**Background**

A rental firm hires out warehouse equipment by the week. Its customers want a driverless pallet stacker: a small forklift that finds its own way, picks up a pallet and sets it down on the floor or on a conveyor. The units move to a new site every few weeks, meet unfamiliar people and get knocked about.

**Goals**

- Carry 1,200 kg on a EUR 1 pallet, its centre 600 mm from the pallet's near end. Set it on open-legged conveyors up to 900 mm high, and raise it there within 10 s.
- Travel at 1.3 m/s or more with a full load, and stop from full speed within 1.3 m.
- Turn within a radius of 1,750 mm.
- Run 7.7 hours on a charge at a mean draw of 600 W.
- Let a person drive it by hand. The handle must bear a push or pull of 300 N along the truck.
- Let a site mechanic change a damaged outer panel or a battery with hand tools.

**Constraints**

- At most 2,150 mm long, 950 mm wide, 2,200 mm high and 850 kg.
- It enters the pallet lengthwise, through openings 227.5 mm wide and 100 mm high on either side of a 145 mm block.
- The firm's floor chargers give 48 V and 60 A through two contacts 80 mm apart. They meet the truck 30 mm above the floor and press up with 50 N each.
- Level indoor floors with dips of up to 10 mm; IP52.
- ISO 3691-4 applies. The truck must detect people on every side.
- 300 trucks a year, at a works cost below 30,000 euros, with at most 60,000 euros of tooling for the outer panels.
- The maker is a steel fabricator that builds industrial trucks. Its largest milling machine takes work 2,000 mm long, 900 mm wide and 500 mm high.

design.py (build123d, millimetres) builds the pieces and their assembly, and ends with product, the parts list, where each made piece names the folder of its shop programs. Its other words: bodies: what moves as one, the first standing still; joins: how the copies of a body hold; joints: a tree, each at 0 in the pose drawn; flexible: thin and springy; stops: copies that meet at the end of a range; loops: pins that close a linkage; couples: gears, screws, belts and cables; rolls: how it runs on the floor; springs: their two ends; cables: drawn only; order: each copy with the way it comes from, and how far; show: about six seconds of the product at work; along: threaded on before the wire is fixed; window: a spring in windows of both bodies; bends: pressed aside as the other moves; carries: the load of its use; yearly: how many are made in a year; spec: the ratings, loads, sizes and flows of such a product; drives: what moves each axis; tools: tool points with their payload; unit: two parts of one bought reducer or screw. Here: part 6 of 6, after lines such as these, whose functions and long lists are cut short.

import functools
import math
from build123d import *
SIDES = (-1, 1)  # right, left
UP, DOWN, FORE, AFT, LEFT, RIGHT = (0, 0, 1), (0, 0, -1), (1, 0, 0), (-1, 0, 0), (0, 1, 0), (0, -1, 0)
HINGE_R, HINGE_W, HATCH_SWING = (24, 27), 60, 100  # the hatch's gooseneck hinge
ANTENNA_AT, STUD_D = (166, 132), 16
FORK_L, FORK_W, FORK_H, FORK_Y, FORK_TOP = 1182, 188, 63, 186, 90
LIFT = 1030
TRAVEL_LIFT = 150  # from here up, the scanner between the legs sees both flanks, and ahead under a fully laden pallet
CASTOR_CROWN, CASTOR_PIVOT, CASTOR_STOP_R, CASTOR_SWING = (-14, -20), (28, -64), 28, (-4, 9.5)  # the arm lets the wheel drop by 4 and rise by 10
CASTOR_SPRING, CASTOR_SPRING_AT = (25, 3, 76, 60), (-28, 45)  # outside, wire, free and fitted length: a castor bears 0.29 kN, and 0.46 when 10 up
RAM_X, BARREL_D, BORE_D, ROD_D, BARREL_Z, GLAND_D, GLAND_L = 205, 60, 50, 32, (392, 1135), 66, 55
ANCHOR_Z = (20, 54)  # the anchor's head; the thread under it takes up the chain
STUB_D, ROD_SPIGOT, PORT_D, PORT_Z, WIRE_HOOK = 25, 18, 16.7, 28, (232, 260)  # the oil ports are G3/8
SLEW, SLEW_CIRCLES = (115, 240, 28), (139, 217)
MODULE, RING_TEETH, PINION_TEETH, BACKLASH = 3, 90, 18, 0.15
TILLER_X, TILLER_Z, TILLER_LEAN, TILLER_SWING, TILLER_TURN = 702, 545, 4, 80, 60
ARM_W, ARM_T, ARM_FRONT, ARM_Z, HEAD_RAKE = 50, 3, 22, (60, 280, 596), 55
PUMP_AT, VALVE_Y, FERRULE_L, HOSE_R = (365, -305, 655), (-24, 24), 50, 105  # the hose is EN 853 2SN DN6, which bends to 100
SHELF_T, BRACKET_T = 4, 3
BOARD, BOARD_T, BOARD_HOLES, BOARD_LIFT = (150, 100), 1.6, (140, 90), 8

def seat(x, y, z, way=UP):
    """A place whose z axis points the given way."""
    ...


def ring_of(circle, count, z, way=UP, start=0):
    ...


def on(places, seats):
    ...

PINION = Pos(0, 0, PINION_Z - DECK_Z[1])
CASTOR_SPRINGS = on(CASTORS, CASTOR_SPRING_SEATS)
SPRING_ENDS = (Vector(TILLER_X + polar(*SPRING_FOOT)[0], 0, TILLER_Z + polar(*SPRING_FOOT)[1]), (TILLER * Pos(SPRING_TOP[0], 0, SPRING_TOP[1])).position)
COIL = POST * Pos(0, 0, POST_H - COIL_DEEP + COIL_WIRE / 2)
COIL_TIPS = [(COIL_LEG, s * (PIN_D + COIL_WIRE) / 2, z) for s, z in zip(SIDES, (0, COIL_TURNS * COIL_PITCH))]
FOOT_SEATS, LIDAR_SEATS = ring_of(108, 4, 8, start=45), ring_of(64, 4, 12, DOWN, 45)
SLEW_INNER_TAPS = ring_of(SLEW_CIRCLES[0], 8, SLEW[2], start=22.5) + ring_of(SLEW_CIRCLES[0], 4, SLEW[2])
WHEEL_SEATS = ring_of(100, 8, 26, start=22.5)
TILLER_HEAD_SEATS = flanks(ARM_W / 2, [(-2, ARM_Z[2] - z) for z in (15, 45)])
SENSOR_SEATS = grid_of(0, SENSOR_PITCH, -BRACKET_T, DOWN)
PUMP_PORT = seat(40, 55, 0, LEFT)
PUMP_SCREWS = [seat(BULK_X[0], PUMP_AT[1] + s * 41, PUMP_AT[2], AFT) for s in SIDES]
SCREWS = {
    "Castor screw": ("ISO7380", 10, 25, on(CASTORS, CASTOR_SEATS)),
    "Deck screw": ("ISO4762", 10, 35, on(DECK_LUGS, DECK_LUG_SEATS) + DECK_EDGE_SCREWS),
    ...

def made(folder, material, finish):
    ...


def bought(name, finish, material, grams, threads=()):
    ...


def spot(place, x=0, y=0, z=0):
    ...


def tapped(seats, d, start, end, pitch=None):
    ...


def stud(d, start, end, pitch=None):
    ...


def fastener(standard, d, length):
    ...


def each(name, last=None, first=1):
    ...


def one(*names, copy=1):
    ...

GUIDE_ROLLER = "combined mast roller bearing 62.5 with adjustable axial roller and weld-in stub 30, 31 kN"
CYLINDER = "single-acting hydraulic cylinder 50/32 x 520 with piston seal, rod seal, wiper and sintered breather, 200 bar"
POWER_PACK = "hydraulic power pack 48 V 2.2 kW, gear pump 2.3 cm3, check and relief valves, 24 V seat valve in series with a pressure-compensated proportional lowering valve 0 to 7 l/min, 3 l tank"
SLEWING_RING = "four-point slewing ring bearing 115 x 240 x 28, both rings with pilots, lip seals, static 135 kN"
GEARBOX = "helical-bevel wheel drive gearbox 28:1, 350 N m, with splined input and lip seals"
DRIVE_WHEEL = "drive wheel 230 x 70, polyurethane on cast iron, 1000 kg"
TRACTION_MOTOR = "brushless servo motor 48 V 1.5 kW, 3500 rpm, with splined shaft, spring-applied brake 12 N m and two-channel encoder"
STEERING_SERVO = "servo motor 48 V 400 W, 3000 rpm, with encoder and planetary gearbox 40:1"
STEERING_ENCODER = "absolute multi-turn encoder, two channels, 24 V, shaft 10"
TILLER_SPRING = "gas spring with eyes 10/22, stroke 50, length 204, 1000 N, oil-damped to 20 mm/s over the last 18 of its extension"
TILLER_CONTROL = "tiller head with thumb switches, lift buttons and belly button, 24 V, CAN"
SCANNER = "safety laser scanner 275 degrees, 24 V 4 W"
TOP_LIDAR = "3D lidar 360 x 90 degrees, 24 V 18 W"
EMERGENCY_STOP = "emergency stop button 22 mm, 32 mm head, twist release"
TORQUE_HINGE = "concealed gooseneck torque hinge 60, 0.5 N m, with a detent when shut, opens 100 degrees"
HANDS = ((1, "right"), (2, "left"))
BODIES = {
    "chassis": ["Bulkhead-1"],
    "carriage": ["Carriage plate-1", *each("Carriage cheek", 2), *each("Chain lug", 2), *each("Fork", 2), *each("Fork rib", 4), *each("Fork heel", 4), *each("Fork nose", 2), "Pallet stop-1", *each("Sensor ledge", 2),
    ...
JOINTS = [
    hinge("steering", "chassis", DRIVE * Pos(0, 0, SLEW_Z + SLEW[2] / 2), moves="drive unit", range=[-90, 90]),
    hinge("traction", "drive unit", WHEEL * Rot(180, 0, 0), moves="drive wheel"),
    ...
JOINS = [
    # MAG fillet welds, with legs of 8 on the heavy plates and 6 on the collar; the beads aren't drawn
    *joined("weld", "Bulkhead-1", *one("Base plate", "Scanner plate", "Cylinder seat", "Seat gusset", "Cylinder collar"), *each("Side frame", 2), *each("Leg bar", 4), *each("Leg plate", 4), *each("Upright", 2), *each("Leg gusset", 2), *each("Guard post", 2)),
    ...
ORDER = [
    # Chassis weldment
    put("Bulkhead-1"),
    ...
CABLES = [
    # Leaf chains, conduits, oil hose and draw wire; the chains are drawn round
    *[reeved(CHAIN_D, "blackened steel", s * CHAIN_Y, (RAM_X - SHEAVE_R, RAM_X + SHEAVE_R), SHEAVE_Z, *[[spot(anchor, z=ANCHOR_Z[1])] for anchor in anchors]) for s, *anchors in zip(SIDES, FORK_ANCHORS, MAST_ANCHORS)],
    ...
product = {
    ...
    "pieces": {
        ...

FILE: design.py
        "Guide stub": bought(GUIDE_ROLLER, "steel", "structural steel S355", 330, tapped([Pos(0, 0, 24.1)], 12, 0, 18)),
        "Guide cap": bought(GUIDE_ROLLER, "steel", "steel", 60, stud(12, 10, 24.1)),
        "Guide roller": bought(GUIDE_ROLLER, "steel", "bearing steel", 280),
        "Cylinder barrel": bought(CYLINDER, "zinc steel", "steel", 5200, tapped([seat(0, -BARREL_D / 2, PORT_Z, RIGHT)], PORT_D, 0, 14, 1.337) + tapped([Pos(0, 0, BARREL_Z[1] - BARREL_Z[0] - GLAND_L)], BORE_D, 0, 25, 1.5)),
        "Cylinder gland": bought(CYLINDER, "blackened steel", "steel", 1250, stud(BORE_D, -25, 0, 1.5)),
        "Piston rod": bought(CYLINDER, "chrome", "steel, hard chromed", 4700),
        "Burst valve": bought("hose-burst valve with swivel elbow, G3/8, 250 bar", "zinc steel", "steel", 150, stud(PORT_D, -12, 0, 1.337)),
        "Crosshead": made("crosshead", "steel C45", "blackened steel"),
        "Sheave axle": made("sheave_axle", "alloy steel 42CrMo4", "blackened steel"),
        "Sheave": made("sheave", "alloy steel 42CrMo4", "blackened steel"),
        "Pulley arm": made("pulley_arm", "mild steel S235", "blackened steel"),
        "Conduit pulley": made("conduit_pulley", "acetal (POM)", "black plastic"),
        "Pulley sleeve": bought("steel spacer sleeve 6.4 x 12 x 42", "zinc steel", "steel", 27),
        "Pulley washer": bought("large washer ISO 7093 M6", "zinc steel", "steel", 3),
        "Conduit saddle": made("conduit_saddle", "aluminium 6061-T6", "aluminium"),
        "Sheave bush": bought("wrapped bush 30 x 34 x 30, steel-backed PTFE", "bronze", "steel", 46),
        "Guide bush": bought("wrapped bush 20 x 23 x 30, steel-backed PTFE", "bronze", "steel", 23),
        "Circlip": bought("external circlip DIN 471 30 x 1.5", "blackened steel", "spring steel", 3) | {"flexible": True},
        "Chain anchor": bought("leaf chain anchor bolt M12 for LH0844 chain", "zinc steel", "steel", 120, stud(12, -45, ANCHOR_Z[0])),
        "Anchor lock nut": {"bought": "ISO4035 M12"},
        "Anchor nut": {"bought": "ISO7040 M12"},
        "Pump block": bought(POWER_PACK, "aluminium", "aluminium", 4200, tapped(on(Pos(*PUMP_AT).inverse(), PUMP_SCREWS), 10, 20, 40) + tapped([PUMP_PORT], PORT_D, 0, 14, 1.337)),
        "Pump motor": bought(POWER_PACK, "black paint", "steel", 8500),
        "Oil tank": bought(POWER_PACK, "white plastic", "HDPE", 2600),
        "Hose fitting": bought("G3/8 adapter with swivel nut and crimped ferrule for DN6 hose, 400 bar", "zinc steel", "steel", 100, stud(PORT_D, -12, 0, 1.337)),
        "Slewing outer ring": bought(SLEWING_RING, "ground steel", "bearing steel", 3970, tapped(ring_of(SLEW_CIRCLES[1], 12, SLEW[2], start=15), 8, 0, SLEW[2])),
        "Slewing inner ring": bought(SLEWING_RING, "ground steel", "bearing steel", 3100, tapped(SLEW_INNER_TAPS, 8, 0, SLEW[2])),
        "Ring gear": made("ring_gear", "alloy steel 42CrMo4", "blackened steel"),
        "Motor adapter": made("motor_adapter", "aluminium 6061-T6", "aluminium"),
        "Gearbox case": bought(GEARBOX, "dark grey paint", "cast iron", 15000),
        "Gearbox input": bought(GEARBOX, "steel", "steel", 750),
        "Gearbox layshaft": bought(GEARBOX, "steel", "steel", 2200),
        "Gearbox output": bought(GEARBOX, "steel", "steel", 5600, tapped(WHEEL_SEATS, 10, 12, 30)),
        "Drive wheel centre": bought(DRIVE_WHEEL, "black paint", "cast iron", 5000),
        "Drive tyre": bought(DRIVE_WHEEL, "#c9b98a plastic", "polyurethane", 1350),
        "Traction motor case": bought(TRACTION_MOTOR, "black paint", "aluminium", 2700),
        "Traction stator": bought(TRACTION_MOTOR, "copper", "electrical steel and copper", 4500),
        "Traction rotor": bought(TRACTION_MOTOR, "steel", "steel", 3300),
        "Traction motor bearing": bought(TRACTION_MOTOR, "steel", "bearing steel", 130),
        "Traction brake": bought(TRACTION_MOTOR, "zinc steel", "steel", 2600),
        "Brake disc": bought(TRACTION_MOTOR, "brown plastic", "aluminium", 250),
        "Traction encoder": bought(TRACTION_MOTOR, "black plastic", "aluminium", 220),
        "Steering gearbox": bought(STEERING_SERVO, "aluminium", "steel", 1700),
        "Steering shaft": bought(STEERING_SERVO, "steel", "steel", 1200, tapped([PINION * seat(0, 0, 0, DOWN)], 6, 0.5, 18)),
        "Steering motor": bought(STEERING_SERVO, "black paint", "aluminium", 1100),
        "Steering rotor": bought(STEERING_SERVO, "steel", "steel", 430),
        "Steering pinion": made("steering_pinion", "alloy steel 42CrMo4", "blackened steel"),
        "Pinion washer": bought("shaft end washer 6.6 x 28 x 2", "zinc steel", "steel", 9),
        "Steering encoder": bought(STEERING_ENCODER, "aluminium", "aluminium", 230),
        "Encoder shaft": bought(STEERING_ENCODER, "steel", "steel", 70),
        "Encoder pinion": made("encoder_pinion", "acetal (POM)", "white plastic"),
        "Drive nip guard": made("drive_nip_guard", "steel DC01", "black paint"),
        "Encoder nip guard": made("encoder_nip_guard", "steel DC01", "black paint"),
        "Tiller post": made("tiller_post", "structural steel S355", "#33383d paint"),
        "Tiller spindle": made("tiller_spindle", "structural steel S355", "blackened steel"),
        "Tiller lug": made("tiller_lug", "structural steel S355", "blackened steel"),
        "Tiller knuckle": made("tiller_knuckle", "structural steel S355", "#59636b paint"),
        "Parking knuckle": made("parking_knuckle", "structural steel S355", "#59636b paint"),
        "Tilt sensor": bought("flat inductive proximity sensor 28 x 8 x 5.5, 24 V, range 2 mm", "black plastic", "PBT", 5),
        "Centring spring": made("centring_spring", "spring steel", "blackened steel"),
        "Centring pin": bought("hardened dowel pin 8 m6 x 45, steel, ISO 8734", "steel", "bearing steel", 18),
        "Tiller arm": made("tiller_arm", "steel DC01", "#59636b paint"),
        "Tiller bush": bought("wrapped bush 30 x 34 x 25, steel-backed PTFE", "bronze", "steel", 38),
        "Thrust washer": bought("thrust washer 30 x 47 x 2, steel-backed PTFE", "bronze", "steel", 16),
        "Swivel stop pin": bought("hardened dowel pin 8 m6 x 32, steel, ISO 8734", "steel", "bearing steel", 13),
        "Tiller pivot pin": bought("hardened hinge pin 12 x 67, grooved for two circlips", "blackened steel", "alloy steel 42CrMo4", 58),
        "Tiller stop pin": bought("hardened hinge pin 8 x 67, grooved for two circlips", "blackened steel", "alloy steel 42CrMo4", 26),
        "Gas spring pin": bought("hardened hinge pin 8 x 56, grooved for two circlips", "blackened steel", "alloy steel 42CrMo4", 22),
        "Pivot circlip": bought("external circlip DIN 471 12 x 1", "blackened steel", "spring steel", 0.5) | {"flexible": True},
        "Pin circlip": bought("external circlip DIN 471 8 x 0.8", "blackened steel", "spring steel", 0.24) | {"flexible": True},
        "Spacer sleeve": bought("nylon spacer sleeve 8.2 x 12 x 10", "black plastic", "PA6", 1),
        "Gas spring barrel": bought(TILLER_SPRING, "black paint", "steel", 110),
        "Gas spring rod": bought(TILLER_SPRING, "chrome", "steel", 85),
        "Tiller head": bought(TILLER_CONTROL, "#3a3f44 plastic", "PA6-GF30", 1100, tapped(TILLER_HEAD_SEATS, 6, ARM_T, 16)),
        "Tiller grip": bought(TILLER_CONTROL, "black plastic", "PA6-GF30", 220),
        "Belly button": bought(TILLER_CONTROL, "#c0282e plastic", "PA6", 70),
        "Thumb switch": bought(TILLER_CONTROL, "light grey plastic", "PA6", 20),
        "Electronics tray": made("electronics_tray", "aluminium 6061-T6", "aluminium"),
        "Shelf": made("shelf", "mild steel S235", "black paint"),
        "Recess panel": made("recess_panel", "steel DC01", "#33383d paint"),
        "Console plate": made("console_plate", "structural steel S355", "#33383d paint"),
        "Scanner hanger": made("scanner_hanger", "steel DC01", "black paint"),
        "Charging hanger": made("charging_hanger", "steel DC01", "zinc steel"),
        "Insulator": made("insulator", "acetal (POM)", "black plastic"),
        "Charging pad": made("charging_pad", "copper", "copper"),
        "Cable lug": bought("right-angle tubular cable lug 25 mm2, hole 8.4", "nickel", "copper", 16),
        "Camera stirrup": made("camera_stirrup", "steel DC01", "black paint"),
        "Battery tray": made("battery_tray", "steel DC01", "zinc steel"),
        "Battery clamp": made("battery_clamp", "steel DC01", "zinc steel"),
        "Tie rod": {"bought": "ROD M8x580"},
        "Tie rod nut": {"bought": "ISO4032 M8"},
        "Tie rod sleeve": bought("rubber tube 8 x 15, cut to 545", "black rubber", "rubber EPDM", 80),
        "Battery": bought("lithium-ion battery pack 47.7 V 34.2 Ah with protection (BMS), thermistor, remote on/off and CAN, 545 x 201 x 75", "black plastic", "aluminium", 11000),
        "Power board": made("power_board", "FR4", "green plastic"),
        "Board standoff": bought("hexagon standoff M3 x 8, male-female", "brass", "brass", 2, stud(3, -5, 0) + tapped([Pos(0, 0, BOARD_LIFT)], 3, 0, 6)),
        "Traction drive": bought("servo drive 48 V, 40 A, 120 A peak, safe torque off, CAN", "aluminium", "aluminium", 1300),
        "Steering drive": bought("servo drive 48 V, 12 A, 36 A peak, safe torque off, CAN", "aluminium", "aluminium", 500),
        "Pump controller": bought("DC motor controller 48 V, 150 A, with proportional valve output, CAN", "aluminium", "aluminium", 800),
        "Main fuse": bought("bolted fuse 58 V 125 A in its holder", "black plastic", "PBT", 130),
        "Branch fuse": bought("bolted fuse 58 V 30 A in its holder", "black plastic", "PBT", 45),
        "Precharge relay": bought("precharge relay with force-guided contacts and resistor 15 ohm 25 W, 24 V coil with suppressor", "black plastic", "PBT", 90),
        "Busbar": bought("busbar 250 A with nine M8 studs, on an insulating base, with cover", "black plastic", "PBT and copper", 420),
        "Contactor": bought("DC contactor 48 V 150 A, 24 V coil with suppressor, mirror contact", "black plastic", "PBT", 430),
        "Converter 24 V": bought("DC-DC converter 48 V to 24 V, 300 W, fused", "aluminium", "aluminium", 480),
        "Converter 12 V": bought("DC-DC converter 48 V to 12 V, 150 W, fused", "aluminium", "aluminium", 420),
        "Navigation computer": bought("fanless industrial computer 12 V 45 W, with two CAN ports", "black paint", "aluminium", 1900),
        "Vision computer": bought("embedded graphics-processor module 12 V 50 W, in its finned case", "black paint", "aluminium", 1200),
        "Wireless router": bought("industrial wireless router 24 V 6 W", "grey paint", "aluminium", 260),
        "Buzzer": bought("buzzer 24 V 0.5 W", "black plastic", "PBT", 40),
        "DIN rail": bought("top-hat rail EN 60715 35 x 7.5 x 280", "zinc steel", "steel", 95),
        "Safety controller": bought("safety controller 24 V 8 W, PL e, Ethernet and CAN, with rail clip", "yellow plastic", "PC", 600),
        "Safe output module": bought("safe output module for the safety controller, PL e, two two-pole outputs 24 V 2 A with test pulses, read-back inputs, with rail clip", "yellow plastic", "PC", 150),
        "Safe motion module": bought("safe motion module for the safety controller, PL e, 24 V, two encoder inputs, with rail clip", "yellow plastic", "PC", 130),
        "Ethernet switch": bought("Ethernet switch, 8 ports, 24 V 5 W, with rail clip", "grey plastic", "PC", 300),
        "Main switch": bought("battery main switch 48 V 250 A with cable-charger socket", "red plastic", "PA6", 600),
        "Wire encoder": bought("draw-wire encoder 1250 mm, absolute, CAN, 24 V", "aluminium", "aluminium", 350),
        "Limit switch": bought("inductive proximity sensor M12 x 1, 24 V, range 4 mm", "nickel", "brass", 25, stud(12, -34, 7, 1)),
        "Pallet sensor": bought("ultrasonic sensor M12 x 1, 24 V", "nickel", "brass", 30, stud(12, -19, 47, 1)),
        "Sensor nut": bought("serrated lock nut M12 x 1 for barrel sensors", "nickel", "brass", 4, tapped([Pos(0, 0, 4)], 12, 0, 4, 1)),
        "Wire hook nut": {"bought": "ISO4032 M6"},
        "Tiller angle sensor": bought("Hall angle encoder M12 x 1, 24 V, two channels", "nickel", "brass", 25, stud(12, -41, 0, 1)),
        "Tiller magnet": {"bought": "MAGNET 6x2.5"},
        "Safety scanner": bought(SCANNER, "#2b2b28 paint", "aluminium", 560, tapped(SENSOR_SEATS, 5, BRACKET_T, BRACKET_T + 11)),
        "Scanner window": bought(SCANNER, "black plastic", "PC", 110),
        "Depth camera": bought("stereo depth camera, USB 3, 5 V 3 W", "#202326 paint", "aluminium", 90, tapped(SENSOR_SEATS, 5, BRACKET_T, BRACKET_T + 11)),
        "Lidar spacer": bought("aluminium spacer 5.3 x 8 x 5", "aluminium", "aluminium", 0.4),
        "Lidar foot": made("lidar_foot", "aluminium 6061-T6", "white paint"),
        "Lidar base": bought(TOP_LIDAR, "aluminium", "aluminium", 260, tapped(on(Pos(0, 0, -12), LIDAR_SEATS), 4, 0, 10)),
        "Lidar window": bought(TOP_LIDAR, "black plastic", "PC", 150),
        "Lidar cap": bought(TOP_LIDAR, "aluminium", "aluminium", 90),
        "Antenna": bought("puck antenna 2.4 and 5 GHz, M16 stud", "#2c3440 plastic", "ASA", 130, stud(STUD_D, -16, 0, 1)),
        "Blue spot": bought("blue spot LED lamp 24 V 6 W, M16 stud", "#1f3fb0 plastic", "aluminium", 180, stud(STUD_D, -16, 0, 1)),
        "Speaker": bought("sealed active speaker 24 V 5 W, M16 stud", "#26292c plastic", "ABS", 140, stud(STUD_D, -16, 0, 1)),
        "Push button": bought("lit push button 16 mm, 24 V (power, stop, reset)", "chrome", "stainless steel", 18, stud(STUD_D, -16, 0, 1)),
        "Key switch": bought("key selector switch 16 mm, 24 V (automatic, locked, manual)", "chrome", "stainless steel", 35, stud(STUD_D, -16, 0, 1)),
        "Sealing washer": bought("sealing washer 16 x 20 x 2", "black rubber", "rubber EPDM", 0.5),
        "Backing washer": bought("rubber washer 16 x 22 x 2", "black rubber", "rubber EPDM", 0.5),
        "Panel nut": bought("panel nut M16 x 1", "nickel", "brass", 4, tapped([Pos(0, 0, 4)], STUD_D, 0, 4, 1)),
        "Screen": bought("touch screen 9.7 inch, 12 V 8 W, with adhesive gasket", "#16181a plastic", "glass and aluminium", 700),
        "Emergency stop button": bought(EMERGENCY_STOP, "yellow plastic", "PA6", 14, stud(22, -16, 0, 1.5)),
        "Emergency stop head": bought(EMERGENCY_STOP, "red plastic", "PA6", 9),
        "Emergency stop nut": bought("fixing ring nut M22 x 1.5", "grey plastic", "PA6", 4, tapped([Pos(0, 0, 6)], 22, 0, 6, 1.5)),
        "Emergency stop contacts": bought("clip-on contact block, 2 NC, 24 V", "grey plastic", "PA6", 28),
        "Lamp housing": made("lamp_housing", "steel DC01", "black paint"),
        "Lens": made("lens", "acrylic", "white plastic"),
        "Signal lamp": bought("flexible LED module, white and amber, 24 V 2 W, self-adhesive", "white plastic", "aluminium", 8),
        "Light band": bought("RGB LED light band 240 mm, 24 V 3 W, self-adhesive", "#35d07f plastic", "PC", 30),
        "Band": made("band", "ABS", "#59636b plastic"),
        "Left door": made("left_door", "ABS", "#59636b plastic"),
        "Right door": made("right_door", "ABS", "#59636b plastic"),
        "Hatch": made("hatch", "ABS", "#59636b plastic"),
        "Left guard": made("left_guard", "ABS", "#59636b plastic"),
        "Right guard": made("right_guard", "ABS", "#59636b plastic"),
        "Left pillar": made("left_pillar", "ABS", "#59636b plastic"),
        "Right pillar": made("right_pillar", "ABS", "#59636b plastic"),
        "Top cover": made("top_cover", "ABS", "#59636b plastic"),
        "Head back": made("head_back", "ABS", "#59636b plastic"),
        "Head front": made("head_front", "ABS", "#59636b plastic"),
        "Shield": made("shield", "ABS", "#59636b plastic"),
        "Console": made("console", "ABS", "#33383d plastic"),
        "Console pocket": made("console_pocket", "PA12", "#33383d plastic"),
        "Mast pane": made("mast_pane", "PC", "clear"),
        "Left ear": made("left_ear", "PA12", "#59636b plastic"),
        "Right ear": made("right_ear", "PA12", "#59636b plastic"),
        "Left mast cover": made("left_mast_cover", "steel DC01", "#59636b paint"),
        "Right mast cover": made("right_mast_cover", "steel DC01", "#59636b paint"),
        "Cover block": made("cover_block", "aluminium 6061-T6", "aluminium"),
        "Console block": made("console_block", "aluminium 6061-T6", "aluminium"),
        "Cover standoff": bought("hexagon standoff M6 x 45, male-female", "zinc steel", "steel", 30, stud(6, -10, 0) + tapped([Pos(0, 0, 45)], 6, 0, 12)),
        "Head tab": made("head_tab", "ABS", "#59636b plastic") | {"flexible": True},
        "Hinge leaf": bought(TORQUE_HINGE, "zinc steel", "steel", 70),
        "Hinge arm": bought(TORQUE_HINGE, "aluminium", "aluminium", 60),
        "Button doubler": made("button_doubler", "ABS", "#59636b plastic"),
        "Front pane": made("front_pane", "acrylic", "clear"),
        "Side pane": made("side_pane", "acrylic", "clear"),
        "Adhesive bed": bought("elastic polyurethane adhesive, bond line 1.5", "black rubber", "polyurethane rubber", 1),
        "Clinch nut": bought("self-clinching nut M6 with a long shank, flush in sheet of 3, hole 8.7", "zinc steel", "steel", 3, tapped([Pos(0, 0, 4)], 6, 0, 4 + BRACKET_T)),
        "Tiller grommet": bought("split membrane grommet, IP54, for a hole of 20 in sheet of 3", "black rubber", "rubber EPDM", 1),
        "Lidar grommet": bought("rubber grommet for a hole of 24 in sheet of 5", "black rubber", "rubber EPDM", 1),
        "Console grommet": bought("split membrane grommet, IP54, for a hole of 30 in sheet of 6", "black rubber", "rubber EPDM", 2),
        "Shelf grommet": bought("rubber grommet for a hole of 46 in sheet of 4", "black rubber", "rubber EPDM", 3),
        "Bulkhead grommet": bought("split membrane grommet, IP54, for a hole of 30 in plate of 20", "black rubber", "rubber EPDM", 4),
        "Front deck grommet": bought("split membrane grommet, IP54, for a hole of 40 in plate of 25", "black rubber", "rubber EPDM", 6),
        "Left deck grommet": bought("split membrane grommet, IP54, for a hole of 24 in plate of 25", "black rubber", "rubber EPDM", 4),
        "Edge guard": bought("self-adhesive rubber strip 26 x 1.5", "black rubber", "rubber EPDM", 6),
        "Mast seal": bought("self-adhesive closed-cell foam strip 28 x 6", "black rubber", "foam", 14),
        "Side seal": bought("self-adhesive closed-cell foam strip 3 x 5.5", "black rubber", "foam", 2),
        "Front seal": bought("self-adhesive closed-cell foam strip 5 x 5.5", "black rubber", "foam", 3),
        "Sill seal": bought("self-adhesive closed-cell foam strip 5 x 18", "black rubber", "foam", 4),
        "Foot seal": bought("self-adhesive closed-cell foam strip 8 x 10", "black rubber", "foam", 4),
        "Pillar seal": bought("self-adhesive closed-cell foam strip 46 x 40, mitred", "black rubber", "foam", 30),
        "Door seal": bought("self-adhesive closed-cell foam strip 20 x 8", "black rubber", "foam", 10),
        "Grille seal": bought("self-adhesive closed-cell foam strip 12 x 8", "black rubber", "foam", 2),
        "Hatch seal": bought("self-adhesive closed-cell foam strip 3 x 3.5, skinned", "black rubber", "foam", 1),
        "Frame seal": bought("self-adhesive closed-cell foam strip 5 x 5", "black rubber", "foam", 1),
        "Head seal": bought("self-adhesive closed-cell foam T-section 16 x 4.5", "black rubber", "foam", 3),
        "Console seal": bought("self-adhesive closed-cell foam strip 3 x 4", "black rubber", "foam", 2),
        "Harness plug": bought("slit closed-cell foam cable entry block 50 x 38 x 25, self-adhesive", "black rubber", "foam", 6),
        "Lens seal": bought("self-adhesive closed-cell foam strip 3 x 5", "black rubber", "foam", 1),
        "Filter fan": bought("filter fan 120 mm, 24 V 7 W, 60 m3/h through its mat, IP54, with finger guard", "black plastic", "PBT", 330),
        "Outlet grille": bought("louvred outlet filter 152 x 25, IP54, self-adhesive", "black plastic", "ABS", 20),
        **{name: fastener(*kind[:3]) for name, kind in SCREWS.items()},
    },
    "bodies": BODIES,
    "joins": JOINS,
    "joints": JOINTS,
    "loops": [{"between": ["spring rod", "tiller swivel"], "at": list(SPRING_ENDS[0]), "axis": LEFT}],
    "springs": [
        {"copy": "Centring spring-1", "from": ["chassis", spot(COIL, *COIL_TIPS[0])], "to": ["tiller swivel", spot(COIL, *COIL_TIPS[1])], "window": True},
        *[{"copy": f"Castor spring-{j}", "from": [f"{hand} castor", spot(CASTOR_SPRINGS[j - 1])], "to": [f"{hand} castor arm", spot(CASTOR_SPRINGS[j - 1], z=CASTOR_SPRING[3])]} for k, hand in HANDS for j in (2 * k - 1, 2 * k)],
    ],
    "bends": [["Hatch seal-1", "Hatch-1"]],  # the hatch's edge wipes the foam as it swings
    "stops": [
        {"joint": "lift", "at": 0, "between": ["Carriage cheek-1", "Leg bar-2"]},
        {"joint": "lift", "at": LIFT, "between": ["Guide roller-2", "Lift stop screw-1"]},
        {"joint": "ram", "at": LIFT / 2, "between": ["Piston rod-1", "Cylinder gland-1"]},
        *[{"joint": "tiller", "at": angle, "between": ["Tiller knuckle-1", "Tiller stop pin-1"]} for angle in (0, TILLER_SWING)],
        *[{"joint": "tiller swivel", "at": s * TILLER_TURN, "between": ["Swivel stop pin-1", "Tiller post-1"]} for s in SIDES],
        *[{"joint": f"{hand} castor arm", "at": angle, "between": one("Castor arm", "Castor fork", copy=k)} for k, hand in HANDS for angle in CASTOR_SWING],
        {"joint": "hatch", "at": 0, "between": ["Hatch-1", "Side frame-1"]},
        {"joint": "hatch", "at": HATCH_SWING, "between": one("Hinge arm", "Hinge leaf")},
    ],
    "couples": [
        {"follows": "ram", "drive": "lift", "ratio": 0.5, "cable": True},
        {"follows": "layshaft", "drive": "traction", "ratio": 7, "between": ["Gearbox layshaft-1", "Gearbox output-1"], "unit": True},
        {"follows": "traction rotor", "drive": "layshaft", "ratio": -4, "between": ["Gearbox input-1", "Gearbox layshaft-1"], "unit": True},
        {"follows": "steering pinion", "drive": "steering", "ratio": -RING_TEETH / PINION_TEETH, "between": ["Steering pinion-1", "Ring gear-1"]},
        {"follows": "encoder pinion", "drive": "steering", "ratio": -RING_TEETH / PINION_TEETH, "between": ["Encoder pinion-1", "Ring gear-1"]},
        {"follows": "steering rotor", "drive": "steering pinion", "ratio": 40, "between": ["Steering rotor-1", "Steering shaft-1"], "unit": True},
    ],
    "drives": [
        {"joint": "traction", "by": ["Traction stator-1", "Traction rotor-1"], "rated": 110, "peak": 300, "speed": 750, "brake": True},
        {"joint": "steering", "by": ["Steering motor-1", "Steering rotor-1"], "rated": 200, "peak": 450, "speed": 90},
        {"joint": "lift", "by": ["Cylinder barrel-1", "Piston rod-1"], "rated": 14000, "peak": 16300, "speed": 120, "brake": True},  # 150 and 175 bar; the check valve holds, not a brake
    ],
    "rolls": {"along": FORE, "driven_by": "traction", "wheels": [["traction", "Drive tyre-1"], *[[f"{hand} load roller", f"Load roller tyre-{k}"] for k, hand in HANDS], *[[f"{hand} castor wheel", f"Castor wheel-{k}"] for k, hand in HANDS]]},
    "tools": [{"on": f"Fork-{k}", "at": [-600, s * FORK_Y, FORK_TOP], "payload_kg": 600} for s, (k, _) in zip(SIDES, HANDS)],  # 1200 kg on the pair
    "carries": [{"on": each("Fork", 2), "newtons": 11800}],
    "cables": CABLES,
    "order": ORDER,
    "show": [
        {"move": {"traction": -300}, "seconds": 1.2},
        {"move": {"lift": 760}, "seconds": 1.8},
        {"move": {"traction": 0}, "seconds": 1.2},
        {"move": {"lift": TRAVEL_LIFT + 15, "steering": 60}, "seconds": 1.4},
        {"move": {"lift": 0, "steering": 0, "tiller": 60}, "seconds": 1},
        {"move": {"tiller": 0}, "seconds": 0.6},
    ],
    "spec": {"size": [1934, 820, 1990], "grams": 750000, "volts": 48, "watts": 600, "run_hours": 7.7, "loads": [{"joint": "tiller", "newtons": 300}],
             "ip": 52},
}
